**Hand-over: bumper milling station**

The customer moulds and paints car bumpers. One variant needs four extra openings, now cut by hand. They want a guarded station that one operator loads from the front. We would build about two such stations a year, each set up for a single customer's bumper.

**Workpiece:** painted polypropylene, 3 mm skin, 1,685 mm wide, 535 high, 480 deep, about 4 kg; rate the station for 6 kg. At the shoulders the front skirt is 135 mm deep, the rear one 75.

**Openings:**
- a slot 6 x 56 mm on each shoulder, running fore and aft, 552 mm from the centre line, its middle 380 mm behind the front
- a 4 mm hole in each wing, 95 mm behind the front and 420 mm below the crown
- all within 1 mm of their place

**Work:** 400 bumpers a shift, two shifts, at most 20 s of machine time each. Paint must stay unmarked. A bumper laid the wrong way round must not seat. Crown at 800 to 1,100 mm for loading.

**Site:** dry hall, 400 V three-phase from a 16 A socket, 2.5 kW at most, air at 6 bar. Room for 4.0 x 3.0 m, 2.6 m high, doors shut. It is moved by fork truck: 1,800 kg at most, forks 125 x 50 mm, adjustable to 1,000 mm apart. Their fitters know pneumatics and PLCs; nobody there programs robots.

**Safety:** distances to ISO 13855. No tool may drop or run on into the operator when power or air fails. Fitters need to get in from behind and must not get shut in.

**Our means:** a job shop with turning, milling, sheet work, welding, routing, printing and painting; outside firms for castings, forgings, extrusions, moulding, gear cutting, heat treatment and plating.

---

**What the bumper asks for**

The four openings never move, so each tool needs only its own short path. The loads are small:

- Piercing a 4 mm hole: π x 4 x 3 mm x 25 MPa = 940 N, plus 130 N for the stripper, 1,070 N in all.
- Milling: about 50 N at the cutter.
- Shuttle thrust: up to 1,870 N, reversing in every cycle, some 200,000 cycles a year.

The hard parts are keeping tools and operator apart, and keeping punch and die in line on a light nest.

**Load in front, mill behind**

| Choice | Taken | Alternative | Why it loses |
|---|---|---|---|
| Place of milling | nest travels 700 mm to the rear | spindles above the loading nest | the bumper hangs 535 mm over its nest and is lifted off upward, so the tools would have to withdraw several hundred mm |
| Tool carriers | air slides between stops | robot arm | its freedom is unused, the nest and clamps remain, and the site has no programmer |
| Wing holes | punch and die | drilling | two more motors, and chips where the operator loads |
| Front guard | light curtain | sliding door | a door nearly 2.8 m wide to move for every bumper |

The wings are pierced at the front, where side units reach them. The nest then runs under a bridge with two hold-downs. Two milling units stand behind it on their own columns, so hold-down force does not bend the spindles' supports.

**A nest that refuses a reversed bumper**

Acetal supports, and an aluminium one behind each wing hole, follow the inside of the skin. Four locators with ramps 15 mm deep hold the skirts with 0.4 mm of play. Toes on the rear locators lie 90 mm below the skin: the 75 mm rear skirt clears them, the 135 mm front skirt lands on them. Suction cups draw the bumper down. Under each slot a block backs the skin round a 64 x 12 mm relief, so the cutter has 3 mm or more all round.

**Shuttle**

Two 25 mm profile rails, 790 mm apart, lie on pads milled after welding. A 63 mm cylinder pulls rearward with 1,680 N against two stop bolts; both cutters push with only 100 N. The cylinder's cushions take 3 J. Carriage, nest and a 6 kg bumper come to about 130 kg, which at 220 mm/s would be ½ x 130 kg x (0.22 m/s)² = 3.1 J, slightly too much; so the shuttle runs at 200 mm/s, which makes it 2.6 J.

The cylinder's axis is 180 mm above that of the rear beam, which gives up to 340 N m of reversing twist. A 70 mm tube ties the cylinder's anchor to the columns' cross beam and relieves the rear beam. The fatigue of the welds there has still to be worked out.

**Keeping punch and die in line**

The die is 260 mm above the middle of the 20 mm carriage plate, and the jacks that carry it stand 309 mm outboard of the rail blocks. Piercing would bend the plate and shift the jacks, and the die with them, some 0.7 mm vertically (278 N m x 309² / 2EI). Die clearance is 0.15 mm a side. So the approach stroke first drives a 20 mm pin, with 0.04 mm of play, into a bush 180 mm below the die and 75 mm behind it. The pin then carries up to 1,350 N (3 x 278 N m / (2 x 309 mm)); how far its arm and the slide give under that, against the 0.15 mm, must be worked out before release. The 4 mm point blends into an 8 mm shank, because the sloping skin pushes it sideways.

**Milling head**

The spindle leans 20 degrees, within 3 degrees of square to the skin. A 6 mm cutter and 50 mm of travel between stop bolts make the 56 mm slot. A flat belt steps 6,000 rpm up by 73/25 to 17,500 rpm. At 40 mm/s the single flute takes 0.14 mm a turn. Hydraulic checks govern plunge and cut, since air alone would jump as the load changes.

Under 50 N at the cut, the 80 mm column itself bends about 0.02 mm (FL³/3EI over 635 mm). Twist of the column and the base comes on top.

**Force needed and force available**

| Axis | Needs | Has |
|---|---|---|
| Punch | 1,070 N | 1,870 N, 63 bore |
| Side approach | 2,330 N: full punch thrust plus 460 N from the clamp | 3,170 N: cylinder 1,870, rail brake 1,300 |
| Feed, upward | about 200 N, a head of some 20 kg | 990 N, 50 bore |
| Contour | 50 N | 410 N, 32 bore |
| Spindle | 50 N x 3 mm = 0.15 N m | 1.2 / 2.92 = 0.41 N m |
| Hold-down | 50 N along the skin | about 100 N of friction (0.2 x 490 N, at 2.5 bar) |

**Pieces for two machines a year**

Nothing repays a mould or casting pattern. Shapes come from stock, with accuracy cut only where rails, bearings and tools sit.

| Pieces | Material | Process and what it asks |
|---|---|---|
| Cage, base, bridge, columns | mild steel S235 tube | sawn and welded; square or mitred ends |
| Brackets, gussets, sheets | mild steel S235 | laser cut; flat outlines |
| Rail pads, side slides, mount plates | mild steel S235 | seats milled after welding, left bare |
| Windows | 5 mm PC | routed; wide holes for the frame's errors |
| Carriage, tables, nest plates | aluminium 6061-T6 | laser cut and drilled |
| Jacks, wing supports, channels, housings, belt cases | aluminium 6061-T6 | milled; pocket corners to suit the cutter |
| Other supports, anvils, locators, pads | acetal | mostly milled; crown support routed |
| Punches, dies | tool steel O1 | turned, hardened, ground |
| Spindles | 42CrMo4 | turned; seats ground |

Cylinders, rails, brakes, motors, valves, curtain, enclosure and switchgear are bought.

**Stopping, cables and hoses**

The curtain cuts the supply to the cylinder and brake valves. Pilot check valves in the ports then lock every cylinder, and springs close the brakes on the shuttle and side slides. Loading leaves vacuum and mains on.

If the mains fail, the inverters cannot be relied on to brake, and the spindles would coast. So each milling motor has a spring-applied brake of 4 N m behind its rear shield, which closes without power; its coil takes 20 W. Rotor, pulleys and spindle come to about 0.0023 kg m² at the motor, and stop from 6,000 rpm in 0.0023 x 628 / 4 = 0.36 s. With 0.2 s allowed for the brake to close, a hand at 1.6 m/s gets 0.9 m past the curtain; the cutters are 1.4 m behind it.

Valve terminals sit on the bridge posts, close to the cylinders, and feed them by 8 mm tube. Lines to the nest run through a cable chain of 60 mm bend radius. Most cabinet cables follow the base, and those for the left side cross behind the columns in a steel trunking.

**Assembly and service**

Weld, mill the pads, paint. Lay rails and side beds, fit the shuttle cylinder, then slide on the nest built at the bench. Side units, milling units and hold-downs also come from the bench as units. Milling units are set to a master bumper, then dowelled. Panels, cabinet and lines follow.

A worn die is driven out from behind. The belt goes in through windows in its case. The rear doors push open against a 40 N magnetic catch, and a padlock through a tongue keeps a door from shutting.

**Check against the brief**

| Target | Verdict |
|---|---|
| 20 s | to be timed; the motions add up to 13.9 s |
| Slots 6 x 56, holes 4 mm | met by tool sizes and stops |
| Place within 1 mm | to be tested; locator play takes 0.4 mm |
| 6 kg bumper | not shown yet; at 200 mm/s, ½ x 130 kg x (0.2 m/s)² = 2.6 J meets cushions for 3 J, but the stop bolts end the travel 5 mm before the cylinder does; ask its maker what the cushions take by then, or add shock absorbers |
| Paint unmarked | to be tested; the pads that press on it are acetal, the punches' strippers polyurethane |
| Reversed bumper | met by the toes |
| Crown 800 to 1,100 mm | met, 940 mm |
| 4.0 x 3.0 x 2.6 m | met, 3.47 x 2.54 x 2.30 m |
| 1,800 kg | estimated at 1,400 to 1,600 kg; to be weighed |
| Forks 125 x 50 mm | met; pockets 152 x 72 mm inside, 790 mm apart |
| 16 A, 2.5 kW | met in work: about 0.3 kW a spindle for the cut and 0.3 kW for controls and lamp make 0.9 kW, and the motor brakes' coils add 0.04 kW, which leaves 1.56 kW for losses; with the motors at their rated 1.5 kW together, only 0.66 kW is left for these, with nothing to spare |
| ISO 13855 | missed at the rear doors: the spindles stop in 0.6 s, a hand gets 1,600 x 0.6 = 960 mm, and the cutters are 700 mm inside, so the doors need locks that hold until standstill and release from inside; in front to be tested; at 0.12 s stopping time 2,000 x 0.12 + 128 = 368 mm, and the bumper comes to about 387 mm |
| Nothing drops or runs on | missed as drawn, since the feeds and hold-downs still lack their rod locks; if the mains fail, the motors' brakes stop the spindles in 0.36 s once they close; check valves and brakes hold the slides, which is to be tested |
| Rear access | met, two doors that open from inside |

Trade-offs I accept:

- Chips and slugs fall on the nest and into the base and are swept out; there is no extraction. If the paint test shows marks from chips under the pads, it must be added.
- A different bumper needs a new nest and newly set tools.
- The motor has a 150 mm housing at its drive end that a plain IEC 71 B14 motor lacks, so it must be settled with the supplier.
- Tube ends that butt on rounded tube corners leave gaps of about 3 mm for the weld to fill.

What I do not accept: the raised milling heads hang on trapped air and must be lowered or propped before work under them. That alone is not enough: each feed cylinder must get a spring-applied rod lock, and as this makes it longer, the room in the channel has to be worked out. The hold-downs hang on trapped air too, and need such locks as well.

I have yet to draw the rod locks and the door locks into the model that follows, and I will not release it for building until they are in.

design.py (build123d, millimetres) builds the pieces and their assembly, and ends with product, the parts list, where each made piece names the folder of its shop programs. Its other words: bodies: what moves as one, the first standing still; joins: how the copies of a body hold; joints: a tree, each at 0 in the pose drawn; stops: copies that meet at the end of a range; couples: gears, screws, belts and cables; followers: pushed along until they touch; cables: drawn only; order: each copy with the way it comes from, and how far; show: about six seconds of the product at work; bends: pressed aside as the other moves; carries: the load of its use; yearly: how many are made in a year; spec: the ratings, loads, sizes and flows of such a product; drives: what moves each axis; tools: tool points with their payload. Part 1 of 6:

FILE: design.py
"""Bumper milling station: a shuttle with a nest, two side units that clamp and pierce, two hold-downs and two inclined milling units in a guard cage."""

import math
from collections import defaultdict
from contextlib import contextmanager

from build123d import *


RIGHT, LEFT, REAR, FRONT, UP, DOWN = (1, 0, 0), (-1, 0, 0), (0, 1, 0), (0, -1, 0), (0, 0, 1), (0, 0, -1)
PITCH = {4: 0.7, 5: 0.8, 6: 1, 8: 1.25, 10: 1.5, 12: 1.75, 16: 2, 20: 2.5}
LEAD_IN = 0.5
EDGE_BREAK = 0.4  # on cut edges that a hand meets
CLEAR = {4: 4.5, 5: 5.5, 6: 6.6, 8: 9, 10: 11, 12: 13.5, 16: 17}
SETTING = {6: 9, 8: 11, 10: 13.5}  # holes that leave room to set a piece
WIDE = {8: 14, 10: 16.5}  # holes that take up the errors of the welded frame
WASHERS, THICK_WASHERS = {4: (4.3, 9, 0.8), 8: (8.4, 16, 1.6), 10: (10.5, 20, 2), 16: (17, 30, 3)}, {6: (6.4, 17, 3), 8: (8.4, 21, 4), 10: (10.5, 25, 4)}
RIVET_NUTS = {6: (9, 13, 7), 8: (11, 16, 9)}  # hole, length as set, thread
JAM_NUT, ROD_WASHER, STUD = 8, WASHERS[16][2], (6, 12)

# Cage
WIDTH, DEPTH, HEIGHT = 2960, 2400, 2150
TUBE, WALL, LIGHT_WALL = 80, 4, 3
OUTER = WIDTH / 2
INNER = OUTER - TUBE
SIDE = OUTER - TUBE / 2
POST_Z = 80
BASE_TOP = 200
BASE_Z, ROOF_Z = BASE_TOP - TUBE / 2, HEIGHT - TUBE / 2
WAIST_Z = (BASE_Z + ROOF_Z) / 2
BACK_Y = DEPTH - TUBE / 2
TALL = ROOF_Z - BASE_Z - TUBE
STOREY, LOWER_Z, UPPER_Z = WAIST_Z - BASE_Z - TUBE, (BASE_Z + WAIST_Z) / 2, (WAIST_Z + ROOF_Z) / 2
UPPER_POST_Y, LOWER_POST_Y = (840, 1560), (540, 1340)
ROOF_Y, BRIDGE_Y = 540, 1235
REAR_POST_X = 345
FOOT_PLATE, FOOT_PLATE_T, FOOT_D = 90, 20, 140

# Guard panels
PANE_T, SHEET_T = 5, 2
BAY, BAYS = 760, (-1, 0, 1)
PANEL_SCREW_X, PANEL_EDGE, PANEL_ROW = 270, 18, 20
PANEL_SCREW_Z = STOREY / 2 + TUBE / 2 - PANEL_ROW
GUSSET, GUSSET_T, GUSSET_HOLE, GUSSET_X, GUSSET_Y = 70, 6, 22, OUTER - 10, DEPTH - 10
PANE_GAP, SHEET_LAP = 3, 20
REAR_OPENING = 2 * REAR_POST_X - TUBE
REAR_SCREW_Z = STOREY / 2 - 60
SILL_SHEET_X, SILL_SHEET_H, SILL_SHEET_L, SILL_STUD = OUTER - 10, 130, 250, (50, 50)
# Outside the guard: a stop button and a reset button between the doors, and the air service unit behind the cabinet
BUTTON_BOX, BOX_SCREWS, BOX_ENTRY = (110, 70, 62), (-46, 46), (6, 8, 30)
STOP_BOX, RESET_BOX, REAR_GLAND, GLAND_D = (-196, 945), (119, 882), (125, 300), 12
SERVICE_Y, SERVICE_Z, SERVICE_SCREWS, AIR_MODULE, UNION_SPOT, UNION = 1000, 900, (35, 175), (70, 64), (870, 1040), (22, 16, 24)

# Rear doors
DOOR_TUBE, DOOR_WALL, DOOR_X, DOOR_Z, DOOR_WAIST = 50, 2, (405, 1385), (290, 2060), 1145
DOOR_OPENING = (DOOR_X[1] - DOOR_X[0] - 2 * DOOR_TUBE, DOOR_Z[1] - DOOR_WAIST - 1.5 * DOOR_TUBE)
DOOR_SHEET_Z = (215, DOOR_WAIST)
HINGE_X, HINGE_T, HINGE_Z = (DOOR_X[1] + INNER) / 2, 5, (700, 1400, 1900)
HANDLE_D, HANDLE_SPAN, HANDLE_REACH, HANDLE_R = 12, 140, 55, 24
SWITCH_PLATE, SWITCH_X, SWITCH_Z, SWITCH_GAP = (145, 75, 6), 440, 1968, 3
SWITCH_HOLES = [(0, -20), (0, 20)]
KEEPER, KEEPER_SCREWS, LATCH_X = (130, 40, 8), (-52, 52), DOOR_X[0] + DOOR_TUBE / 2
# Each door shuts on a rubber buffer beside a magnetic catch, and pushes open from inside
DOOR_STOP, DOOR_STOP_Z, DOOR_STOP_PITCH, BUFFER, CATCH = (140, 140, 10), 1060, 45, (30, TUBE - DOOR_TUBE), (25, TUBE - DOOR_TUBE - 0.5)
TONGUE, TONGUE_SLOT, PADLOCK_HOLE = (80, 30, 6), (52, 14), 11

# Base
FRONT_Y, SETBACK = 500, 70
RAIL_X = 395
RAIL_BEAM_IN = RAIL_X - TUBE / 2
CAP_T = 4
RAIL_BEAM_Y = (FRONT_Y - TUBE / 2 + CAP_T, DEPTH - TUBE)
JOG_MITRES, FRONT_MITRES, BRACE_MITRES = (-45, -22.5), (-22.5, 22.5), (45, -45)
JOG_RUN = SETBACK - TUBE / 2 * (math.sqrt(2) - 1)
STOP_POST_X, STOP_POST_Y, STOP_POST_TOP = 235, 1840, 1010
SHELF_UNIT, SENSOR, LENS = (138, -135), (50, 24, 30), (16, 14)
COLUMN_X, COLUMN_Y, COLUMN_TOP = 315, 2100, 1200
COLUMN_GUSSET = (150, 300, 10)
BEARER_X, BEARER_Y = (700, 1220), (FRONT_Y + TUBE / 2, BRIDGE_Y - TUBE / 2)
POCKET, POCKET_Y = (160, 80), (560, 2300)
TRUNKING, TRUNKING_Y, TRUNKING_EAR = (2600, 72, 75), 2262, 50

# Bridge
BRIDGE_TUBE, BRIDGE_HALF, BRIDGE_TOP, BRACE_LEG = 70, 935, 1150, 225
BRIDGE_FRONT = BRIDGE_Y - TUBE / 2
BRIDGE_POST_X = BRIDGE_HALF + TUBE / 2
VALVE_PLATE, VALVE_Z = (180, 85, 12), 765
VALVE_POST_HOLES = [(x, z) for x in (-20, 20) for z in (-22, 22)]
VALVE_X, VALVE_HOLES = 1072, [(-20, 0), (20, 0)]
VALVES, VALVE_PITCH = 8, 28
TANK_D, TANK_X, TANK_Y, TANK_Z, TANK_H = 240, 1185, 1400, 540, 650
TANK_FEET, TANK_EAR = (200, 500), (215, 60, 10)
TAB, TAB_HOLES = (100, 85, 8), [(35, -20), (35, 20)]
TAB_Y, TAB_Z, REGULATOR_X = LOWER_POST_Y[0] + 30, 510, INNER - TAB[0] + TAB_HOLES[0][0]
LAMP_L, LAMP_SCREW = 1570, 800
CURTAIN_L, CURTAIN, CURTAIN_LEAN, CURTAIN_FOOT, CURTAIN_SCREWS = 1550, 45, 13, (30, 165), (380, 1060)
CURTAIN_TAB, CURTAIN_RAIL, CURTAIN_RAIL_HOLES = (110, 40, 10), (550, 40, 3), range(-250, 251, 50)

# Cabinet
CABINET = (450, 820, 1730)
PLINTH, ARM_TUBE, STRUT_TUBE, STRUT_WALL, STRUT_LEG = 100, 50, 40, 3, 108
CABINET_Z = HEIGHT - CABINET[2] - PLINTH
ARM_Y, ARM_SCREWS = (ARM_TUBE / 2, LOWER_POST_Y[0]), (140, 340)
PANEL, PANEL_Z = (320, 1648), 1287
PANEL_SCREWS = [(x, z) for x in (-135, 135) for z in (-792, 0, 792)]
TERMINAL, TERMINAL_CUTOUT, TERMINAL_Z = (144, 180), (135, 171), 1623
BUTTON_HOLE, BUTTON_PITCH, BUTTON_Z, STOP_Z = 22.5, 59, 1481, 1175
BUTTONS = ["White lamp", "Green button", "Green button", "Blue button", "Selector", "Green button", "Green button", "Blue button", "Green button",
           "Red button", "Selector", "Amber lamp", "Green button", "Selector", "Green button"]
RATING_PLATE, RATING_Z = (100, 60, 1), 1981
EYE_Y, MAINS_PLUG = (80, 740), (1860, 450, 32)
# Inside of the cabinet
GEAR_PLATE, GEAR_Z, GEAR_STUD = (680, 1480, 4), 1310, 22
GEAR_SCREWS = [(x, z) for x in (-315, 315) for z in (-715, 715)]
GEAR_EARTH, PANEL_EARTH, FLOOR_EARTH, DOOR_EARTH = (-190, -660), (-90, -700), (250, 292), (740, 300)
DIN_L, DIN_Z, DIN_SCREWS = 500, (560, 280, -480), (-240, 240)
INVERTER_X, INVERTER_Z, INVERTER_SCREWS = (-100, 100), -90, (-95, 95)
DUCT_X, DUCT_L, DUCT_FLOOR, DUCT_SLOT, DUCT_SCREWS = 300, 1340, 2, 10, (-600, 0, 600)
ISOLATOR_X, ENTRY_Y, ENTRY_Z, ENTRY_WAYS = -190, 695, 480, 7
FIELD_CABLES, LAMP_CABLE, MAINS_CABLE, GROMMET_PLAY = [10, 11.5, 6, 6, 5] * 2 + [5] * 3, 8, 14, 0.2
SWITCHGEAR = {  # width, height, depth, rail, places along it
    "Power supply": (60, 125, 120, 0, [-190]), "PLC": (110, 100, 75, 0, [-85]), "IO module": (70, 100, 75, 0, [10, 85]),
    "Safety relay": (45, 100, 115, 0, [170]), "DC breaker": (36, 90, 100, 0, [215]), "Isolator": (60, 80, 70, 1, [ISOLATOR_X]), "Breaker": (54, 85, 70, 1, [-115, -59, -3, 53]),
    "Contactor": (45, 80, 90, 1, [125, 175]), "Terminal strip": (400, 68, 48, 2, [0])}
STRIP_HALF = SWITCHGEAR["Terminal strip"][1] / 2

# Profile rails: width, height, counterbore and its depth, screw; blocks: height, width, length, holes along and across
GUIDES = {20: (20, 17.5, 9.5, 8.5, 5, 30, 44, 77.5, 36, 32), 25: (23, 22, 11, 9, 6, 40, 48, 84, 35, 35)}
RAIL_PITCH = 60
BRAKES, BRAKE_SCREWS = {20: (100, 66, 1300), 25: (110, 75, 2000)}, (-10, 10)  # rail brakes: length, width, newtons
# ISO 15552: square, bolt square, bolt, length at no stroke, rod's stand-out, rod, its thread, pitch and length, spigot and its length
CYLINDERS = {32: (47, 32.5, 6, 94, 26, 12, 10, 1.25, 22, 30, 18), 50: (64, 46.5, 8, 106, 37, 20, 16, 1.5, 32, 40, 28), 63: (75, 56.5, 8, 121, 37, 20, 16, 1.5, 32, 45, 28)}
END_CAP, OVERTRAVEL = 30, 5  # a cylinder that runs between stop bolts has so much to spare at each end
COUPLINGS = {10: (32, 44, 20, 22), 16: (41, 55, 42, 32)}  # by thread: diameter, length, stud, depth of the socket
COUPLING_L = COUPLINGS[16][1]
# Banjo valves in the cylinders' ports, by bore: piece, thread ISO 228, its diameter and pitch
PORTS = {32: ("Small port valve", "G1/8", 9.7, 0.907), 50: ("Medium port valve", "G1/4", 13.2, 1.337), 63: ("Large port valve", "G3/8", 16.7, 1.337)}
PORT_THREAD, OUTLET, PILOT_PORT, NIPPLE_L = 8, (22, 32), (8, 16, 14), 50

# Bumper: an arch of three arcs (radius, angle from plumb at which it ends)
CROWN_Z, ARCH, SKIN = 940, [(1500, 21), (460, 78), (2000, 82)], 3
BUMPER_Y, WING_Z, SKIRT_R = (595, 1075), 405, 55

# Shuttle and nest
SHUTTLE_STROKE, SHUTTLE_Z = 700, 340
RAIL_PAD, PAD_SHOULDER, PAD_L, SHUTTLE_RAIL_Y, SHUTTLE_RAIL_L = (50, 10), 3, 420, 470, 1260
SHUTTLE_RAIL_HOLES = range(30, SHUTTLE_RAIL_L, RAIL_PITCH)
SHUTTLE_BLOCK_Y, SHUTTLE_BRAKE_Y, BRAKE_TUBE_X = (580, 915), 750, 300
CARRIAGE_Z, CARRIAGE_T, CARRIAGE_W, CARRIAGE_Y = BASE_TOP + RAIL_PAD[1] + GUIDES[25][5], 20, 1590, (530, 965)
DECK = CARRIAGE_Z + CARRIAGE_T
ANCHOR_T = 20
ANCHOR_Y = DEPTH - TUBE - ANCHOR_T
STAY_TUBE, STAY_Y, STAY_LAND = 70, (COLUMN_Y + TUBE / 2, ANCHOR_Y), 10
ROD_BLOCK_T, ROD_BLOCK_SCREWS = 25, (-24, 24)
ROD_BLOCK_Y = ANCHOR_Y - CYLINDERS[63][3] - CYLINDERS[63][4] - 2 * SHUTTLE_STROKE - 3 * OVERTRAVEL - JAM_NUT - COUPLING_L - ROD_BLOCK_T / 2
STOP_BLOCK, STOP_BOLT, STOP_HEAD = (60, 40, 40), 100, 10
FRONT_STOP_Y, STOP_LUG, STOP_LUG_Y, STOP_LUG_SCREWS = FRONT_Y + SETBACK - TUBE / 2, (60, 30, 45), 680, (-16, 16)
# Cable chain beside the shuttle's rod
CHAIN_X, CHAIN_Y, CHAIN_D, CHAIN_R, CHAIN_END, CHAIN_SCREWS = 77, (690, 1670), 24, 60, (60, 30, 26), (24, 50)
TROUGH, TROUGH_Y, CHAIN_BLOCK_SCREWS = (40, 20, 4), (1605, 2100), (12, 48)
CHAIN_Z = BASE_TOP + TROUGH[2]
NEST_POST_D, NEST_POST_L, POST_THREAD, NEST_POSTS = 50, 290, 24, [(160, 735), (160, 895)]
TABLE_X, TABLE_Y, PLATE_T = (112, 385), (705, 930), 15
TABLE_TOP = DECK + NEST_POST_L + PLATE_T
JACK, JACK_NECK, JACK_REACH, JACK_SCREWS, SUPPORT_SCREWS = (125, 60, 115), (75, 45), 110, (-22, 22), (-25, 25)
JACK_Y, CROWN_JACK, SHOULDER_X, WING_X = 580, (195, 795), 592, 728
STAND_H, STAND_FOOT = 305, (10, 46)
SUPPORT_T, CROWN_SUPPORT_T = 50, 40
CROWN_SUPPORT_Z, SHOULDER_SUPPORT_Z, WING_SUPPORT_Z = TABLE_TOP + JACK[2] + PLATE_T, DECK + STAND_H + PLATE_T, DECK + JACK[2] + PLATE_T
WING_JACK_Y, ANVIL_SCREWS = (JACK_Y, 845), (-40, 0, 40)
# Ramps lead the front and the rear skirt down on to noses that hold the bumper between them
LOCATOR_W, LOCATOR_Z, RAMP, LOCATOR_PLAY, LOCATOR_SCREWS, REAR_LOCATOR_SCREWS = 40, 700, (15, 32), 0.4, (10, -20), (-65, -95)
CUP_POST_D, CUP_POST_L, CUP_X, CUP_Y = 50, 490, 470, 905
TABLE_UNIT, UNIT_HOLES = (348, 905), [(-16, 0), (16, 0)]

# Side units
APPROACH_STROKE, CLAMP_STROKE, PUNCH_STROKE = 80, 100, 25
BED_X, BED_Y, BED_T, BED_GROOVE, BED_SCREW_Y = (610, 1300), (575, 995), 10, (24, 2), (592, 978)
APPROACH_RAIL_X, APPROACH_RAIL_Y, APPROACH_RAIL_L = 640, (630, 940), 650
APPROACH_RAIL_HOLES = range(25, APPROACH_RAIL_L, RAIL_PITCH)
APPROACH_BLOCK_X, APPROACH_BRAKE_X = (1000, 1248), 1095
SLIDE_X, SLIDE_Y, SLIDE_T, SLIDE_SEAT = (940, 1300), (600, 990), 15, (70, 0.5)
SLIDE_Z = BASE_TOP + BED_T + GUIDES[20][5] - SLIDE_SEAT[1]
SLIDE_TOP = SLIDE_Z + SLIDE_T
APPROACH_X, APPROACH_Y, APPROACH_Z = 1265, 525, 305
ANGLE_X, ANGLE_T = APPROACH_X - CYLINDERS[63][3] - CYLINDERS[63][4] - APPROACH_STROKE - JAM_NUT - COUPLING_L, 20
ANGLE_SCREWS = [(x, y) for x in (-36, 30) for y in (-26, 26)]
UPRIGHT_X, UPRIGHT_W, UPRIGHT_T, UPRIGHT_R, KNEE_Z, FLANGE_L = 1275, 200, 12, 20, 680, 180
CLAMP_Y, CLAMP_TILT, CLAMP_SEAT, CLAMP_SHUT, GUIDE_UP = 800, 20, 125, 56, 60
CLAMP_NOSE = CYLINDERS[50][3] + CLAMP_STROKE
HOLDER_Z = CLAMP_NOSE + CYLINDERS[50][4] + JAM_NUT
HOLDER_L, HOLDER_THREAD, PAD_SCREWS, PAD_FACE = 49, 28, [(28, -18), (28, 18)], ((-30, 52), (82, 76))
PUNCH_Y, PUNCH_Z, PUNCH_D = JACK_Y + JACK_REACH, 520, 4
SHAFT_UP, SHAFT_D, SHAFT_L, SHAFT_X, BUSHING = (90, 150), 20, 350, 915, (20, 32, 42)
GUIDE_ROD_D, GUIDE_ROD_L, GUIDE_STUD, GUIDE_RELIEF, BUSH_D = 11.9, 155, 16, 2.5, 16
BUSH_BLOCK_X, BUSH_BLOCK, RIB_T, RIB_SCREWS = 1166, (55, 80), 20, (0, 52, 120)
RIB_X, RIB_Y, KEEPER_WASHER = 1030, PUNCH_Y + BUSH_BLOCK[1] / 2, (6.4, 35, 1.5)
PUNCH_SHOULDER = BUSH_BLOCK_X - CYLINDERS[63][3] - CYLINDERS[63][4] - PUNCH_STROKE - ROD_WASHER
PUNCH_HEAD, PUNCH_TAIL, PUNCH_BODY, PUNCH_PIN, PUNCH_THREAD, PUNCH_FLATS = 44, 13, 28, 20, 18, (21, 12)
PUNCH_SHANK, PUNCH_TAPER, PUNCH_ROOT, PUNCH_BLEND = (8, 6), 3.5, 1, 10
STRIPPER = (PUNCH_SHANK[0] - 0.1, 14, PUNCH_PIN + 1)
LOCATOR_L = PUNCH_Y - SUPPORT_T // 2 - BUMPER_Y[0] - SKIN
DIE_D, DIE_PRESS, DIE_L, DIE_BORE, DIE_RELIEF, DIE_LAND = 12, 0.04, 20, PUNCH_D + 0.3, 5, 5
DIE_LEAD, DIE_FLAT, DIE_KEY, DRIFT_HOLE = (DIE_D - 0.1, 13), 5, (9, 9.05), (9, 14)  # a dowel lies across the die's flat
PILOT_ARM, PILOT_SCREWS, PILOT_BUSH, SOCKET, SOCKET_X, SOCKET_SCREWS = (50, 30, 280), (1055, 1175), (30, 20), (70, 50, 96), 826, (50, 82)
PILOT_X, PILOT_Y, PILOT_Z = SOCKET_X + APPROACH_STROKE + 10, RIB_Y + RIB_T + PILOT_ARM[1] / 2, 340
PILOT_D, PILOT_L, PILOT_SEAT, PILOT_PRESS = 20, 70, 30, 0.04

# Hold-downs, laid out from the point of the arch on which they press
HOLD_LEAN, HOLD_STROKE, HOLD_GAP, HOLD_OFFSET = 30, 160, 145, -50
HOLD_PAD, PAD_WASHER, YOKE_T, HOLD_BODY = (190, 125, 65), (8.4, 24, 2), 20, (150, 64, 250)
HOLD_BODY_Z = HOLD_GAP + HOLD_PAD[2] + YOKE_T + 10
HOLD_SCREWS, HOLD_PAD_SCREWS, HOLD_RODS = [(x, z) for x in (-25, 25) for z in (170, 230)], (-28, 28), [(-52, 0), (52, 0)]
HOLD_PLATE_Y, HOLD_PLATE_TOP, HOLD_EYE, HOLD_EYE_D = BRIDGE_FRONT + BRIDGE_TUBE, 1340, (858, 1300), 22

# Milling units, laid out from the point at which the cutter meets the bumper: x outward, z up the spindle
MILL_AT, MILL_LEAN, MILL_Y, FEED_STROKE, CONTOUR_STROKE = 23, 20, 1700, 160, 50
TIP_Z, CUTTER_D, PLUNGE = 150, 6, 20
HOUSING, HOUSING_Z = (80, 64, 120), 305
HOUSING_TOP = HOUSING_Z + HOUSING[2]
SADDLE, SADDLE_Z = (15, 164, 225), 200
SADDLE_X = -HOUSING[0] / 2 - SADDLE[0]
CHANNEL, CHANNEL_Z, CHANNEL_FLOOR, CHANNEL_GAP = (65, 150, 435), 95, 16, 74
CHANNEL_X = SADDLE_X - GUIDES[20][5] - CHANNEL[0]
CHANNEL_TOP = CHANNEL_Z + CHANNEL[2]
FEED_X = CHANNEL_X + CHANNEL_FLOOR + 33
FEED_RAIL_Y, FEED_RAIL_L, FEED_BLOCK_Z = 56, 350, (300, 385)
FEED_RAIL_HOLES = range(35, FEED_RAIL_L, RAIL_PITCH)
FEED_LUG_T, FEED_LUG_SCREWS, FEED_LUG_SINK = 16, (-18, 18), (34, 7)
FEED_LUG_Z = CHANNEL_TOP - CYLINDERS[50][3] - CYLINDERS[50][4] - FEED_STROKE - ROD_WASHER - FEED_LUG_T / 2
END_SCREWS = [(x, y) for x in (CHANNEL_X + 12, CHANNEL_X + 28) for y in (-FEED_RAIL_Y, FEED_RAIL_Y)]
HOUSING_SCREWS = [(y, z) for y in (-22, 22) for z in (HOUSING_Z + 40, HOUSING_Z + 80)]
# Contour slide
MOUNT_X, MOUNT_T, MOUNT_Z, MOUNT_NECK, COLUMN_ARM_T = CHANNEL_X - GUIDES[20][5], 18, (185, 395), 300, 20
CONTOUR_RAIL_Y, CONTOUR_RAIL_L, CONTOUR_RAIL_Z = -100, 160, (215, 365)
CONTOUR_RAIL_HOLES = range(20, CONTOUR_RAIL_L, RAIL_PITCH)
CONTOUR_X, CONTOUR_Z, CONTOUR_NUT, CHANNEL_SINK = CHANNEL_X + 12, 260, 5, 5
CHANNEL_Y = CHANNEL[1] / 2
CONTOUR_ROD_Y = CHANNEL_Y + 2 * CONTOUR_NUT + COUPLINGS[10][1]
CONTOUR_SEAT = CONTOUR_ROD_Y + CYLINDERS[32][3] + CYLINDERS[32][4] + CONTOUR_STROKE + 3 * OVERTRAVEL
BRACKET_T, BRACKET_SCREWS, CONTOUR_STOP_Y, CONTOUR_STOP_SCREWS = 12, (-18, 18), 110, (232, 320)
END_BOLT, END_BOLT_Z, DRAW_BOLT, DRAW_BOLT_Z = 60, 302, 120, 336  # they set the rear and the front end of the slot
# Hydraulic checks govern the plunge and the cut
CHECK_D, CHECK_L, CHECK_STROKE, CHECK_BUTTON, CHECK_NUT = 25, 190, CONTOUR_STROKE + 2 * OVERTRAVEL, 10, (25, 32, 8)
CONTOUR_CHECK_Z, PLUNGE_CHECK, CHECK_HOLDER_T, CHECK_HOLDER_SCREWS = 207, (SADDLE_X + SADDLE[0] / 2, 102), 20, (57, 73)
CHECK_ANVIL_SCREWS = [(CHANNEL_X + 16, FEED_RAIL_Y), (CHANNEL_X + 46, FEED_RAIL_Y)]
# A block on the nest backs the skin all round each cut, and two small suction cups hold the skin on it
CUT_Y = MILL_Y - SHUTTLE_STROKE - CONTOUR_STROKE / 2
BACKING_X, BACKING_Z, BACKING_T, BACKING_FOOT, RELIEF, CHIP_HOLE = 536, 690, 80, 100, (64, 12, 22), (15, 26)
BACKING_POST, BACKING_POST_Y, BACKING_POST_SCREWS = (50, 60, BACKING_Z - PLATE_T - DECK), 895, (-16, 16)
SMALL_CUP, SMALL_CUP_AT, SMALL_CUP_STUD = (35, 30), (20, 28), 12
LEDGE = SKIN + SMALL_CUP[1] + 0.35
MOUNT_END = COLUMN_Y - TUBE / 2 - PLATE_T - MILL_Y
MOUNT_FLANGE_X = MOUNT_X - 110
MOUNT_SCREWS = [(x, z) for x in (MOUNT_X - 88, MOUNT_X - 44) for z in (MOUNT_Z[0] + 27, MOUNT_NECK - 27)]
DOWEL, MOUNT_DOWELS = (8, 30), [(x, (MOUNT_Z[0] + MOUNT_NECK) / 2) for x in (MOUNT_X - 88, MOUNT_X - 44)]
# Spindle and belt drive
BEARING, BEARING_Z, BEARING_SPAN, HOUSING_BORE = (20, 42, 12), HOUSING_Z + 3, 100, 37
CAP_SPIGOT = BEARING_Z - HOUSING_Z + 0.8  # it clamps the outer rings before the flange seats, even if each bearing is 0.25 narrow
CAP_FLANGE, CAP_RECESS, CAP_GAP, COLLET_CONE, COLLET_BORE, SPINDLE_RELIEF = 8, 3, 0.6, 21, 30, (9.5, 3)
NOSE_Z, NOSE_D, NOSE_THREAD, SPINDLE_TOP, TOP_PITCH, TOMMY_Z = 195, 26, (22, 1.5, 14), 470, 1, 245
PULLEY_Z, PULLEY_TOP, PULLEY_BORE = BEARING_Z + BEARING_SPAN + BEARING[2], 460, 14
CAP_SCREWS, CASE_SCREWS = [(x, y) for x in (-19, 19) for y in (-19, 19)], [(x, y) for x in (-27, 27) for y in (-22, 22)]
CASE_H, CASE_FLOOR, LID_T, MOTOR_X = 50, 8, 12, 65
LID_SCREWS = [(x, y * way) for x, y in ((-45, 25), (140, 45)) for way in (-1, 1)]
MOTOR_PCD, MOTOR_SPIGOT, MOTOR_SHAFT = 85, 70, 30  # IEC 71 B14
MOTOR_SCREWS = [(x * MOTOR_PCD / math.sqrt(8), y * MOTOR_PCD / math.sqrt(8)) for x in (-1, 1) for y in (-1, 1)]
MOTOR_Z = HOUSING_TOP + CASE_H + LID_T
BELT_Z, BELT_W, BELT_T, SMALL_PULLEY, LARGE_PULLEY, CROWN = 442, 16, 1, 24, 72, (0.3, 7)
RIM_Z, SPINDLE_GRUB_Z, MOTOR_GRUB_Z = BELT_Z - 2, 432, 470
CASE_END, CASE_HALF, WINDOW, WINDOW_Z, COVER, COVER_SCREWS = 150, 68, (72, 30), 27, (96, 42), (-42, 42)
TENSION_GAP, TENSION_PLATE, TENSION_SCREWS, TENSION_DROP, TENSION_SCREW_L = 6, (36, 50, 8), (-15, 15), 18, 25

# Bore and stroke of each cylinder
STROKES = {"Shuttle": (63, SHUTTLE_STROKE + 2 * OVERTRAVEL), "Approach": (63, APPROACH_STROKE), "Clamp": (50, CLAMP_STROKE), "Punch": (63, PUNCH_STROKE),
           "Feed": (50, FEED_STROKE), "Contour": (32, CONTOUR_STROKE + 2 * OVERTRAVEL)}

UNDER, OVER = (Align.CENTER, Align.CENTER, Align.MAX), (Align.CENTER, Align.CENTER, Align.MIN)
ACROSS = Plane(origin=(0, 0, 0), x_dir=RIGHT, z_dir=FRONT)


def sin(angle):
    return math.sin(math.radians(angle))


def cos(angle):
    return math.cos(math.radians(angle))


def mid(pair):
    return (pair[0] + pair[1]) / 2


def span(pair):
    return pair[1] - pair[0]


def about(size, centre=0):
    return centre - size / 2, centre + size / 2


def grid(xs, ys):
    return [(x, y) for x in xs for y in ys]


def level(points, z, x0=0, y0=0):
    return [(x0 + x, y0 + y, z) for x, y in points]


def bolt_square(bore):
    return grid(about(CYLINDERS[bore][1]), about(CYLINDERS[bore][1]))


def block_holes(size, x=0, y=0, turned=False):
    along, across = GUIDES[size][8:]
    return grid(about(across if turned else along, x), about(along if turned else across, y))


def brake_holes(x=0, y=0):
    return [(x + dx, y + dy) for dx, dy in grid(BRAKE_SCREWS, BRAKE_SCREWS)]


def port_heights(bore, stroke):
    """The rear and the front port, from the cylinder's rear face."""
    return END_CAP / 2, CYLINDERS[bore][3] + stroke - END_CAP / 2


def arch_arcs():
    """Centre, radius, first and last angle of each arc of the bumper's right half."""
    x, z, start, arcs = 0, CROWN_Z, 0, []
    for radius, end in ARCH:
        centre = (x - radius * sin(start), z - radius * cos(start))
        arcs.append((centre, radius, start, end))
        x, z, start = centre[0] + radius * sin(end), centre[1] + radius * cos(end), end
    return arcs


def arch_point(angle, depth=0):
    (x, z), radius, _, _ = next(arc for arc in arch_arcs() if angle <= arc[3])
    return x + (radius - depth) * sin(angle), z + (radius - depth) * cos(angle)


def leaning(angle, lean, y):
    """A frame on the bumper's skin whose z leans outward."""
    x, z = arch_point(angle)
    return Location((x, y, z), (0, lean, 0))


def elevation(frame, points):
    """Points (x, z) of a leaning frame as x and z of the machine."""
    return [((at := (frame * Pos(x, 0, z)).position).X, at.Z) for x, z in points]


MILL, HOLD = leaning(MILL_AT, MILL_LEAN, MILL_Y), leaning(HOLD_LEAN, HOLD_LEAN, HOLD_PLATE_Y + PLATE_T + HOLD_BODY[1] / 2) * Pos(HOLD_OFFSET, 0, 0)
CLAMP = Plane((UPRIGHT_X - CLAMP_SEAT * sin(CLAMP_TILT), CLAMP_Y, KNEE_Z + CLAMP_SEAT * cos(CLAMP_TILT)),
              (-sin(CLAMP_TILT), 0, cos(CLAMP_TILT)), (-cos(CLAMP_TILT), 0, -sin(CLAMP_TILT))).location
REAR_LOCATOR, SMALL_CUPS = leaning(MILL_AT, MILL_AT, CUT_Y + BACKING_T / 2), [leaning(angle, angle, CUT_Y) for angle in SMALL_CUP_AT]
DIE_ANGLE = math.degrees(math.acos((PUNCH_Z - arch_arcs()[1][0][1]) / (ARCH[1][0] - SKIN)))
DIE_X = arch_point(DIE_ANGLE, SKIN)[0] - 0.15
CUP_ANGLE = math.degrees(math.asin(CUP_X / ARCH[0][0]))


# Features, each made in the part that is being built

def plate(corners, thick, plane=Plane.XY, both=False, mode=Mode.ADD):
    """A polygon, extruded; a third number rounds that corner."""
    with BuildSketch(plane) as outline:
        Polygon(*[corner[:2] for corner in corners], align=None)
        for x, y, radius in (corner for corner in corners if len(corner) > 2):
            fillet(outline.vertices().sort_by_distance((x, y, 0))[0], radius)
    extrude(outline.sketch, amount=thick / 2 if both else thick, dir=plane.z_dir, both=both, mode=mode)


def slab(xs, ys, zs, radius=0, mode=Mode.ADD):
    """A box between three pairs of limits, its upright edges rounded."""
    with BuildSketch(Plane.XY.offset(zs[0])) as outline, Locations((mid(xs), mid(ys))):
        RectangleRounded(span(xs), span(ys), radius) if radius else Rectangle(span(xs), span(ys))
    extrude(outline.sketch, amount=span(zs), mode=mode)


def turned(profile, mode=Mode.ADD):
    """Points (diameter, z) revolved about z; a third number rounds that corner."""
    with BuildSketch(Plane.XZ) as section:
        Polygon(*[(d / 2, z) for d, z, *_ in profile], align=None)
        for d, z, radius in (corner for corner in profile if len(corner) > 2):
            fillet(section.vertices().sort_by_distance((d / 2, z, 0))[0], radius)
    revolve(section.sketch, Axis.Z, mode=mode)


def boss(spots, out, d, height):
    with Locations(*[Plane(spot, z_dir=out) for spot in spots]):
        Cylinder(d / 2, height, align=OVER)


def hexagon(z, flats, height):
    with BuildSketch(Plane.XY.offset(z)) as outline:
        RegularPolygon(flats / 2, 6, major_radius=False)
    extrude(outline.sketch, amount=height)


def drill(spots, out, d, depth):
    """Holes into a face that looks toward out."""
    with Locations(*[Plane(spot, z_dir=out) for spot in spots]):
        Cylinder(d / 2, depth, align=UNDER, mode=Mode.SUBTRACT)


def seat(spots, out, d, depth):
    """H7 bores with a lead-in."""
    drill(spots, out, d, depth)
    with Locations(*[Plane(spot, z_dir=out) for spot in spots]):
        Cone(d / 2, d / 2 + LEAD_IN, LEAD_IN, align=UNDER, mode=Mode.SUBTRACT)


def tap(spots, out, d, depth, pitch=None):
    """Blind threads; the core drill runs on for three pitches."""
    pitch = pitch or PITCH[d]
    drill(spots, out, d, depth)
    drill(spots, out, round(d - pitch + 0.01, 1), depth + 3 * pitch)


def nut_holes(spots, out, d):
    """Holes for rivet nuts in a tube's wall."""
    drill(spots, out, RIVET_NUTS[d][0], WALL)


def tube(length, size=TUBE, wall=WALL, high=None, mitres=(0, 0)):
    """Hollow section along x, about the origin; a mitre swings that end toward +x on the +y side."""
    with BuildSketch(Plane.YZ) as section:
        RectangleRounded(size, high or size, 2 * wall)
        RectangleRounded(size - 2 * wall, (high or size) - 2 * wall, wall, mode=Mode.SUBTRACT)
    extrude(section.sketch, amount=length / 2 + size * any(mitres), both=True)
    if any(mitres):
        for way, angle in zip((-1, 1), mitres):
            split(bisect_by=Plane((way * length / 2, 0, 0), z_dir=(way * cos(angle), -way * sin(angle), 0)), keep=Keep.BOTTOM)


def break_rims(part):
    """Breaks the outline of a flat piece on both faces."""
    faces = part.faces().filter_by(Plane.XY).sort_by(Axis.Z)
    chamfer(faces[0].outer_wire().edges() + faces[-1].outer_wire().edges(), EDGE_BREAK)


def break_ends(part, *ways):
    """Breaks all edges of the faces that lie furthest those ways."""
    ends = [part.faces().sort_by(Axis((0, 0, 0), way))[-1] for way in ways]
    chamfer([edge for edge in part.edges() if any(edge in end.edges() for end in ends)], EDGE_BREAK)


def arch_line(depth, x0, z0):
    """The arch from its right end to its left, so deep under the skin, about the point x0, z0."""
    def at(angle):
        x, z = arch_point(abs(angle), depth)
        return math.copysign(x, angle) - x0, z - z0

    ends = [end for _, end in reversed(ARCH)] + [-end for _, end in ARCH]
    for pair in zip(ends, ends[1:]):
        ThreePointArc(at(pair[0]), at(mid(pair)), at(pair[1]))
    return at(ends[-1]), at(ends[0])


def under_skin(x0, z0, thick):
    """Trims a support, whose origin is at x0, z0 of the machine, to the inside of the bumper."""
    with BuildSketch() as inside:
        with BuildLine():
            Line(*arch_line(SKIN, x0, z0))
        make_face()
    extrude(inside.sketch, amount=thick, dir=UP, mode=Mode.INTERSECT)


# Cage and base

def make_corner_post():
    with BuildPart() as p:
        tube(HEIGHT - POST_Z)
        break_ends(p.part, RIGHT)
    return p.part


def make_leg():
    with BuildPart() as p:
        tube(BASE_TOP - TUBE - POST_Z)
    return p.part


def panel_screws(rows):
    return level(grid([bay * BAY + x for bay in BAYS for x in (-PANEL_SCREW_X, PANEL_SCREW_X)], rows), TUBE / 2)


def make_wall_rail():
    with BuildPart() as p:
        tube(DEPTH - 2 * TUBE)
        nut_holes(panel_screws([PANEL_ROW]), UP, 6)
    return p.part


def make_waist_rail():
    with BuildPart() as p:
        tube(DEPTH - 2 * TUBE)
        nut_holes(panel_screws([-PANEL_ROW, PANEL_ROW]), UP, 6)
    return p.part


def make_wall_post():
    with BuildPart() as p:
        tube(STOREY, wall=LIGHT_WALL)
    return p.part


def make_cross_beam():
    with BuildPart() as p:
        tube(2 * INNER)
    return p.part


def make_lamp_beam():
    with BuildPart() as p:
        tube(2 * INNER)
        nut_holes(level([(-LAMP_SCREW, 0), (LAMP_SCREW, 0)], TUBE / 2), UP, 6)
    return p.part


def make_rear_post():
    with BuildPart() as p:
        tube(TALL)
        nut_holes(level(grid(about(2 * REAR_SCREW_Z, LOWER_Z - WAIST_Z), [0]), TUBE / 2), UP, 6)
        nut_holes(level([(z, x) for x, z in SWITCH_HOLES], -TUBE / 2, SWITCH_Z - WAIST_Z), DOWN, 6)
    return p.part


def make_rear_rail():
    with BuildPart() as p:
        tube(REAR_OPENING)
    return p.part


def make_rail_beam():
    with BuildPart() as p:
        tube(span(RAIL_BEAM_Y))
        nut_holes([(TRUNKING_Y - TRUNKING_EAR - mid(RAIL_BEAM_Y), 0, TUBE / 2)], UP, 6)
    return p.part


def make_beam_cap():
    with BuildPart() as p:
        slab(about(TUBE), about(TUBE), (0, CAP_T), 2 * WALL)
    return p.part


def make_outer_cross():
    with BuildPart() as p:
        tube(INNER - RAIL_X - TUBE / 2)
    return p.part


def make_centre_cross():
    with BuildPart() as p:
        tube(2 * RAIL_BEAM_IN)
    return p.part


def make_jog():
    with BuildPart() as p:
        tube(JOG_RUN * math.sqrt(2), mitres=JOG_MITRES)
    return p.part


def make_front_cross():
    with BuildPart() as p:
        tube(2 * (RAIL_BEAM_IN - JOG_RUN), mitres=FRONT_MITRES)
    return p.part


def make_bed_bearer():
    with BuildPart() as p:
        tube(span(BEARER_Y))
        nut_holes(level(grid(BED_SCREW_Y, [0]), TUBE / 2, -mid(BEARER_Y)), UP, 8)
    return p.part


def make_fork_pocket():
    with BuildPart() as p:
        tube(span(POCKET_Y), POCKET[0], high=POCKET[1])
        break_ends(p.part, LEFT, RIGHT)
    return p.part


def make_rail_pad():
    """Three lie end to end under each rail. Seat and shoulder are milled in line on the welded frame, and stay bare."""
    wide, thick = RAIL_PAD
    with BuildPart() as p:
        slab((0, PAD_L), about(wide), (0, thick))
        slab((0, PAD_L), (GUIDES[25][0] / 2, wide / 2), (thick, thick + PAD_SHOULDER))
        drill([(x, 0, thick) for x in SHUTTLE_RAIL_HOLES if x < PAD_L], UP, 6, thick)
    return p.part


def make_foot_plate():
    with BuildPart() as p:
        slab(about(FOOT_PLATE), about(FOOT_PLATE), (0, FOOT_PLATE_T), 6)
        drill([(0, 0, FOOT_PLATE_T)], UP, 20, FOOT_PLATE_T)
    return p.part


def make_bridge_post():
    with BuildPart() as p:
        tube(TALL)
        nut_holes(level([(z, x) for x, z in VALVE_POST_HOLES], TUBE / 2, VALVE_Z - WAIST_Z), UP, 6)
    return p.part


def make_bridge_beam():
    with BuildPart() as p:
        tube(2 * BRIDGE_HALF, BRIDGE_TUBE)
    return p.part


def make_knee_brace():
    with BuildPart() as p:
        tube(BRACE_LEG * math.sqrt(2), BRIDGE_TUBE, mitres=BRACE_MITRES)
    return p.part


def make_column():
    with BuildPart() as p:
        tube(COLUMN_TOP - BASE_TOP)
    return p.part


def make_column_gusset():
    foot, high, thick = COLUMN_GUSSET
    with BuildPart() as p:
        plate([(0, 0), (0, high), (-15, high), (-foot, 15), (-foot, 0)], thick)
    return p.part


def make_column_cap():
    with BuildPart() as p:
        slab(about(TUBE), about(TUBE), (0, PLATE_T), 2 * WALL)
    return p.part


def make_column_arm():
    root = COLUMN_X + TUBE / 2
    low, high, heel = elevation(MILL, [(MOUNT_X, MOUNT_Z[0]), (MOUNT_X, MOUNT_NECK), (MOUNT_FLANGE_X, MOUNT_NECK)])
    with BuildPart() as p:
        plate([(root, low[1]), (*low, 5), (*high, 5), (heel[0], COLUMN_TOP), (root, COLUMN_TOP)], COLUMN_ARM_T)
        drill(level(elevation(MILL, MOUNT_SCREWS), COLUMN_ARM_T), UP, 10, COLUMN_ARM_T)
        drill(level(elevation(MILL, MOUNT_DOWELS), COLUMN_ARM_T), UP, DOWEL[0], COLUMN_ARM_T)
    return p.part


def make_stop_post():
    with BuildPart() as p:
        tube(STOP_POST_TOP - BASE_TOP)
    return p.part


def make_sensor_shelf():
    """Its arm reaches over the bumper, and the sensor looks down through it."""
    front, back = about(40, SHELF_UNIT[1])
    with BuildPart() as p:
        plate([(-40, -45, 5), (45, -45, 10), (45, front, 5), (170, front, 5), (170, back, 5), (80, back, 10), (80, 40, 5), (-40, 40, 5)], PLATE_T)
        drill(level(UNIT_HOLES, PLATE_T, *SHELF_UNIT), UP, 4, PLATE_T)
        drill(level([SHELF_UNIT], PLATE_T), UP, LENS[0] + 2, PLATE_T)
    return p.part


def make_stop_block():
    with BuildPart() as p:
        slab(about(STOP_BLOCK[1]), about(STOP_BLOCK[2]), (0, STOP_BLOCK[0]))
        tap([(0, 0, STOP_BLOCK[0])], UP, 16, 40)
    return p.part


def make_cylinder_anchor():
    with BuildPart() as p:
        slab(about(120), (BASE_Z - STAY_TUBE / 2 - STAY_LAND - SHUTTLE_Z, 50), (0, ANCHOR_T), 10)
        drill(level(bolt_square(63), ANCHOR_T), UP, CLEAR[8], ANCHOR_T)
    return p.part


def make_anchor_stay():
    """Welded all round between the anchor and the columns' cross beam, it keeps the shuttle's thrust from racking the rear beam."""
    with BuildPart() as p:
        tube(span(STAY_Y), STAY_TUBE)
    return p.part


def make_cylinder_rest():
    half = CYLINDERS[63][0] / 2
    with BuildPart() as p:
        plate([(-50, BASE_TOP - SHUTTLE_Z), (50, BASE_TOP - SHUTTLE_Z), (50, 0, 5), (half, 0), (half, 1 - half), (-half, 1 - half), (-half, 0), (-50, 0, 5)], 10)
    return p.part


def make_chain_trough():
    wide, high, wall = TROUGH
    with BuildPart() as p:
        slab(TROUGH_Y, about(wide), (0, high))
        slab(TROUGH_Y, about(wide - 2 * wall), (wall, high), mode=Mode.SUBTRACT)
        drill([(CHAIN_Y[1] - x, 0, wall) for x in CHAIN_SCREWS], UP, 4, wall)
    return p.part


def make_tank_ear():
    with BuildPart() as p:
        slab((30 - TANK_EAR[0], 30), about(TANK_EAR[1]), (0, TANK_EAR[2]), 8)
        drill([(0, 0, TANK_EAR[2])], UP, CLEAR[10], TANK_EAR[2])
    return p.part


def make_wall_tab():
    with BuildPart() as p:
        plate([(0, -TAB[1] / 2, 5), (TAB[0], -TAB[1] / 2), (TAB[0], TAB[1] / 2), (0, TAB[1] / 2, 5)], TAB[2])
        drill(level(TAB_HOLES, TAB[2]), UP, CLEAR[6], TAB[2])
    return p.part


def make_curtain_tab():
    with BuildPart() as p:
        slab((-20, CURTAIN_TAB[0] - 20), about(CURTAIN_TAB[1]), (0, CURTAIN_TAB[2]), 8)
        drill([(0, 0, CURTAIN_TAB[2])], UP, CLEAR[6], CURTAIN_TAB[2])
    return p.part


def curtain_spots():
    return [(CURTAIN_FOOT[0] + z * sin(CURTAIN_LEAN), CURTAIN_FOOT[1] + z * cos(CURTAIN_LEAN)) for z in CURTAIN_SCREWS]


def make_curtain_rail():
    """An angle on the waist rail; its row of holes gives the curtain its lean."""
    length, leg, wall = CURTAIN_RAIL
    with BuildPart() as p:
        plate([(0, 0), (leg, 0), (leg, wall), (wall, wall), (wall, leg), (0, leg)], length, ACROSS, both=True)
        drill([(0, y, curtain_spots()[1][1] - WAIST_Z - TUBE / 2) for y in CURTAIN_RAIL_HOLES], LEFT, CLEAR[6], wall)
    return p.part


def make_valve_plate():
    with BuildPart() as p:
        slab((-TUBE / 2, VALVE_PLATE[0] - TUBE / 2), about(VALVE_PLATE[1]), (0, VALVE_PLATE[2]), 3)
        drill(level(VALVE_POST_HOLES, VALVE_PLATE[2]) + level(VALVE_HOLES, VALVE_PLATE[2], VALVE_X - BRIDGE_POST_X), UP, CLEAR[6], VALVE_PLATE[2])
    return p.part


# Guards and doors

def make_side_gusset():
    with BuildPart() as p:
        plate([(0, 0), (GUSSET, 0), (GUSSET, 4), (4, GUSSET), (0, GUSSET)], GUSSET_T)
    return p.part


def make_gusset():
    with BuildPart() as p:
        add(make_side_gusset())
        drill([(GUSSET_HOLE, GUSSET_HOLE, GUSSET_T)], UP, 6, GUSSET_T)
    return p.part


WALL_PANEL_SCREWS = grid(about(2 * PANEL_SCREW_X), about(2 * PANEL_SCREW_Z))


def pane_screws(opening):
    return grid(about(opening[0] - 2 * GUSSET_HOLE), about(opening[1] - 2 * GUSSET_HOLE))


def make_side_window():
    with BuildPart() as p:
        slab(about(BAY - 10), about(2 * (PANEL_SCREW_Z + PANEL_EDGE)), (0, PANE_T), 8)
        drill(level(WALL_PANEL_SCREWS, PANE_T), UP, SETTING[6], PANE_T)
    return p.part


def make_side_sheet():
    with BuildPart() as p:
        slab(about(BAY - 2), about(2 * (PANEL_SCREW_Z + PANEL_EDGE)), (0, SHEET_T), 3)
        break_rims(p.part)
        drill(level(WALL_PANEL_SCREWS, SHEET_T), UP, SETTING[6], SHEET_T)
    return p.part


def make_service_sheet():  # the side sheet that carries the air service unit
    with BuildPart() as p:
        add(make_side_sheet())
        drill(level(grid(SERVICE_SCREWS, [SERVICE_Z]), SHEET_T, SERVICE_Y - DEPTH / 2, -LOWER_Z), UP, CLEAR[6], SHEET_T)
        drill(level([UNION_SPOT], SHEET_T, -DEPTH / 2, -LOWER_Z), UP, UNION[0] + 0.5, SHEET_T)
    return p.part


def make_rear_window():
    with BuildPart() as p:
        slab(about(REAR_OPENING - 2 * PANE_GAP), about(STOREY - 2 * PANE_GAP), (0, PANE_T), 8)
        drill(level(pane_screws((REAR_OPENING, STOREY)), PANE_T), UP, SETTING[6], PANE_T)
    return p.part


REAR_SHEET_SCREWS = grid(about(2 * REAR_POST_X), about(2 * REAR_SCREW_Z))


def make_rear_sheet():
    with BuildPart() as p:
        slab(about(2 * (REAR_POST_X + SHEET_LAP)), about(STOREY + 2 * SHEET_LAP), (0, SHEET_T), 3)
        break_rims(p.part)
        drill(level(REAR_SHEET_SCREWS, SHEET_T), UP, SETTING[6], SHEET_T)
        drill([(x + aside, LOWER_Z - z, SHEET_T) for x, z in (STOP_BOX, RESET_BOX) for aside in BOX_SCREWS], UP, CLEAR[6], SHEET_T)
        drill([(REAR_GLAND[0], LOWER_Z - REAR_GLAND[1], SHEET_T)], UP, GLAND_D + 0.5, SHEET_T)
    return p.part


def make_front_sill_sheet():
    """With the rear one it closes the guard under the cabinet."""
    with BuildPart() as p:
        slab((0, LOWER_POST_Y[0] - 1.5 * TUBE), (0, SILL_SHEET_H), (0, SHEET_T))
    return p.part


def make_rear_sill_sheet():
    with BuildPart() as p:
        slab((0, SILL_SHEET_L), (0, SILL_SHEET_H), (0, SHEET_T))
        drill(level([SILL_STUD], SHEET_T), UP, STUD[0], SHEET_T)
    return p.part


def make_latch_stile():
    with BuildPart() as p:
        tube(span(DOOR_Z), DOOR_TUBE, DOOR_WALL)
        break_ends(p.part, LEFT, RIGHT)
        nut_holes(level(grid(KEEPER_SCREWS, [0]), -DOOR_TUBE / 2, SWITCH_Z - mid(DOOR_Z)), DOWN, 6)
    return p.part


def make_door_stile():
    with BuildPart() as p:
        tube(span(DOOR_Z), DOOR_TUBE, DOOR_WALL)
        break_ends(p.part, LEFT, RIGHT)
    return p.part


def make_door_rail():
    with BuildPart() as p:
        tube(DOOR_OPENING[0], DOOR_TUBE, DOOR_WALL)
    return p.part


def make_door_sheet():
    with BuildPart() as p:
        slab(about(DOOR_OPENING[0] + SHEET_LAP), about(span(DOOR_SHEET_Z)), (0, SHEET_T), 3)
        break_rims(p.part)
    return p.part

def make_door_window():
    with BuildPart() as p:
        slab(about(DOOR_OPENING[0] - 2 * PANE_GAP), about(DOOR_OPENING[1] - 2 * PANE_GAP), (0, PANE_T), 8)
        drill(level(pane_screws(DOOR_OPENING), PANE_T), UP, SETTING[6], PANE_T)
    return p.part


def make_door_handle():
    with BuildPart() as p:
        with BuildLine(Plane.XZ):
            FilletPolyline((-HANDLE_SPAN / 2, 0), (-HANDLE_SPAN / 2, HANDLE_REACH), (HANDLE_SPAN / 2, HANDLE_REACH), (HANDLE_SPAN / 2, 0), radius=HANDLE_R)
        with BuildSketch(), Locations((-HANDLE_SPAN / 2, 0)):
            Circle(HANDLE_D / 2)
        sweep()
    return p.part


def make_switch_plate():
    with BuildPart() as p:
        slab((30 - SWITCH_PLATE[0], 30), about(SWITCH_PLATE[1]), (0, SWITCH_PLATE[2]), 3)
        drill(level(SWITCH_HOLES, SWITCH_PLATE[2]), UP, CLEAR[5], SWITCH_PLATE[2])
        drill(level(SWITCH_HOLES, SWITCH_PLATE[2], REAR_POST_X - SWITCH_X), UP, SETTING[6], SWITCH_PLATE[2])
    return p.part


def make_door_stop():
    """Its origin lies in front of the latch stile: the buffer above, the catch in the middle, the tongue's slot below."""
    wide, high, thick = DOOR_STOP
    with BuildPart() as p:
        slab((40 - wide, 40), about(high), (0, thick), 8)
        drill(level([(0, DOOR_STOP_PITCH), (0, 0)], thick), UP, 8, thick)
        slab(about(TONGUE_SLOT[0]), about(TONGUE_SLOT[1], -DOOR_STOP_PITCH), (0, thick), 3, Mode.SUBTRACT)
    return p.part


def make_lockout_tongue():
    """With a fitter's padlock in it, it can't enter its slot, and the door stays 40 mm open."""
    long, wide, thick = TONGUE
    with BuildPart() as p:
        plate([(0, -wide / 2), (long, -wide / 2, 10), (long, wide / 2, 10), (0, wide / 2)], thick)
        drill([(long - 14, 0, thick)], UP, PADLOCK_HOLE, thick)
    return p.part


# Cabinet

def make_cabinet_arm():
    length = CABINET[0] - ARM_TUBE
    with BuildPart() as p:
        tube(length, ARM_TUBE)
        nut_holes(level(grid(ARM_SCREWS, [0]), ARM_TUBE / 2, -length / 2), UP, 8)
    return p.part


def make_cabinet_tie():
    with BuildPart() as p:
        tube(CABINET[1] - CAP_T, ARM_TUBE)
        break_ends(p.part, RIGHT)
    return p.part


def make_tie_cap():
    with BuildPart() as p:
        slab(about(ARM_TUBE), about(ARM_TUBE), (0, CAP_T), 2 * WALL)
    return p.part


def make_cabinet_strut():
    with BuildPart() as p:
        tube(STRUT_LEG * math.sqrt(2), STRUT_TUBE, STRUT_WALL, mitres=BRACE_MITRES)
    return p.part


BUTTON_SPOTS = [((k % 3 - 1) * BUTTON_PITCH, BUTTON_Z - k // 3 * BUTTON_PITCH - PANEL_Z) for k in range(len(BUTTONS))]
STOP_SPOT = (0, STOP_Z - PANEL_Z)


def make_operator_panel():
    with BuildPart() as p:
        slab(about(PANEL[0]), about(PANEL[1]), (0, SHEET_T), 3)
        break_rims(p.part)
        slab(about(TERMINAL_CUTOUT[0]), about(TERMINAL_CUTOUT[1], TERMINAL_Z - PANEL_Z), (0, SHEET_T), 1, Mode.SUBTRACT)
        drill(level([*BUTTON_SPOTS, STOP_SPOT], SHEET_T), UP, BUTTON_HOLE, SHEET_T)  # IEC 60947-5-1, size D22
        drill(level(PANEL_SCREWS, SHEET_T), UP, SETTING[6], SHEET_T)  # wide under flanged heads, for the scatter of the enclosure's threads
        drill(level([PANEL_EARTH], SHEET_T), UP, STUD[0], SHEET_T)
    return p.part


def make_rating_plate():
    with BuildPart() as p:
        slab(about(RATING_PLATE[0]), about(RATING_PLATE[1]), (0, RATING_PLATE[2]), 3)
    return p.part


def make_gear_plate():
    thick = GEAR_PLATE[2]
    with BuildPart() as p:
        slab(about(GEAR_PLATE[0]), about(GEAR_PLATE[1]), (0, thick), 5)
        drill(level(GEAR_SCREWS, thick), UP, SETTING[8], thick)
        drill(level(grid(DIN_SCREWS, DIN_Z) + grid(about(2 * DUCT_X), DUCT_SCREWS), thick) + level(grid(INVERTER_X, INVERTER_SCREWS), thick, 0, INVERTER_Z), UP, 4, thick)
        drill(level([GEAR_EARTH], thick), UP, STUD[0], thick)
    return p.part


# Shuttle and nest

def both_sides(points):
    return [(side * x, y) for side in (-1, 1) for x, y in points]


CARRIAGE_BLOCK_HOLES = [hole for x, y in grid((-RAIL_X, RAIL_X), SHUTTLE_BLOCK_Y) for hole in block_holes(25, x, y)] + brake_holes(RAIL_X, SHUTTLE_BRAKE_Y)
DECK_SMALL_SCREWS = both_sides([(WING_X + x, y) for x, y in grid(JACK_SCREWS, WING_JACK_Y)]) + grid(ROD_BLOCK_SCREWS, [ROD_BLOCK_Y]) + [(CHAIN_X, CHAIN_Y[0] - y) for y in CHAIN_BLOCK_SCREWS]
DECK_LARGE_SCREWS = both_sides([*NEST_POSTS, (CUP_X, CUP_Y), *[(SHOULDER_X + x, JACK_Y) for x in STAND_FOOT], *[(BACKING_X, BACKING_POST_Y + y) for y in BACKING_POST_SCREWS]])
STOP_LUG_HOLES = both_sides([(STOP_POST_X + x, STOP_LUG_Y) for x in STOP_LUG_SCREWS])


def make_carriage_plate():
    """Precision plate, bought milled on both faces; plain holes let the blocks line up on their rails."""
    with BuildPart() as p:
        slab(about(CARRIAGE_W), CARRIAGE_Y, (0, CARRIAGE_T), 5)
        break_rims(p.part)
        drill(level(CARRIAGE_BLOCK_HOLES, CARRIAGE_T), UP, CLEAR[6], CARRIAGE_T)  # too long for the mill to counterbore, so the heads stand on it
        drill(level(DECK_SMALL_SCREWS + STOP_LUG_HOLES, CARRIAGE_T), UP, CLEAR[8], CARRIAGE_T)
        drill(level([*DECK_LARGE_SCREWS, (BRAKE_TUBE_X, SHUTTLE_BRAKE_Y)], CARRIAGE_T), UP, CLEAR[10], CARRIAGE_T)
    return p.part


def make_stop_lug():
    wide, thick, high = STOP_LUG
    with BuildPart() as p:
        slab(about(wide), about(thick), (-high, 0))
        tap(level(grid(STOP_LUG_SCREWS, [0]), 0), UP, 8, 22)
    return p.part


def make_chain_block():
    long, wide, _ = CHAIN_END
    high = CHAIN_Z + 2 * CHAIN_R - DECK
    with BuildPart() as p:
        slab((0, long), about(wide), (0, high))
        tap(level(grid(CHAIN_SCREWS, [0]), high), UP, 4, 8)
        tap(level(grid(CHAIN_BLOCK_SCREWS, [0]), 0), DOWN, 8, 18)
    return p.part


def make_rod_block():
    with BuildPart() as p:
        plate([(-38, 0), (38, 0), (38, 115, 3), (-38, 115, 3)], ROD_BLOCK_T)
        drill([(0, SHUTTLE_Z - DECK, ROD_BLOCK_T)], UP, CLEAR[16], ROD_BLOCK_T)
        tap([(x, 0, ROD_BLOCK_T / 2) for x in ROD_BLOCK_SCREWS], FRONT, 8, 18)
    return p.part


def make_nest_post():
    with BuildPart() as p:
        turned([(0, 0), (NEST_POST_D - 2, 0), (NEST_POST_D, 1), (NEST_POST_D, NEST_POST_L - 1), (NEST_POST_D - 2, NEST_POST_L), (0, NEST_POST_L)])
        tap([(0, 0, 0)], DOWN, 10, POST_THREAD)
        tap([(0, 0, NEST_POST_L)], UP, 10, POST_THREAD)
    return p.part


def make_cup_post():
    with BuildPart() as p:
        boss([(0, 0, 0)], UP, CUP_POST_D, CUP_POST_L)
        tap([(0, 0, 0)], DOWN, 10, POST_THREAD)
        tap([(0, 0, CUP_POST_L)], UP, 10, POST_THREAD)
    return p.part


def make_table():
    with BuildPart() as p:
        slab(TABLE_X, TABLE_Y, (0, PLATE_T), 5)
        drill(level(NEST_POSTS, PLATE_T), UP, CLEAR[10], PLATE_T)
        drill(level(grid(JACK_SCREWS, [0]), PLATE_T, *CROWN_JACK), UP, CLEAR[8], PLATE_T)
        drill(level(UNIT_HOLES, PLATE_T, *TABLE_UNIT), UP, 4, PLATE_T)
    return p.part
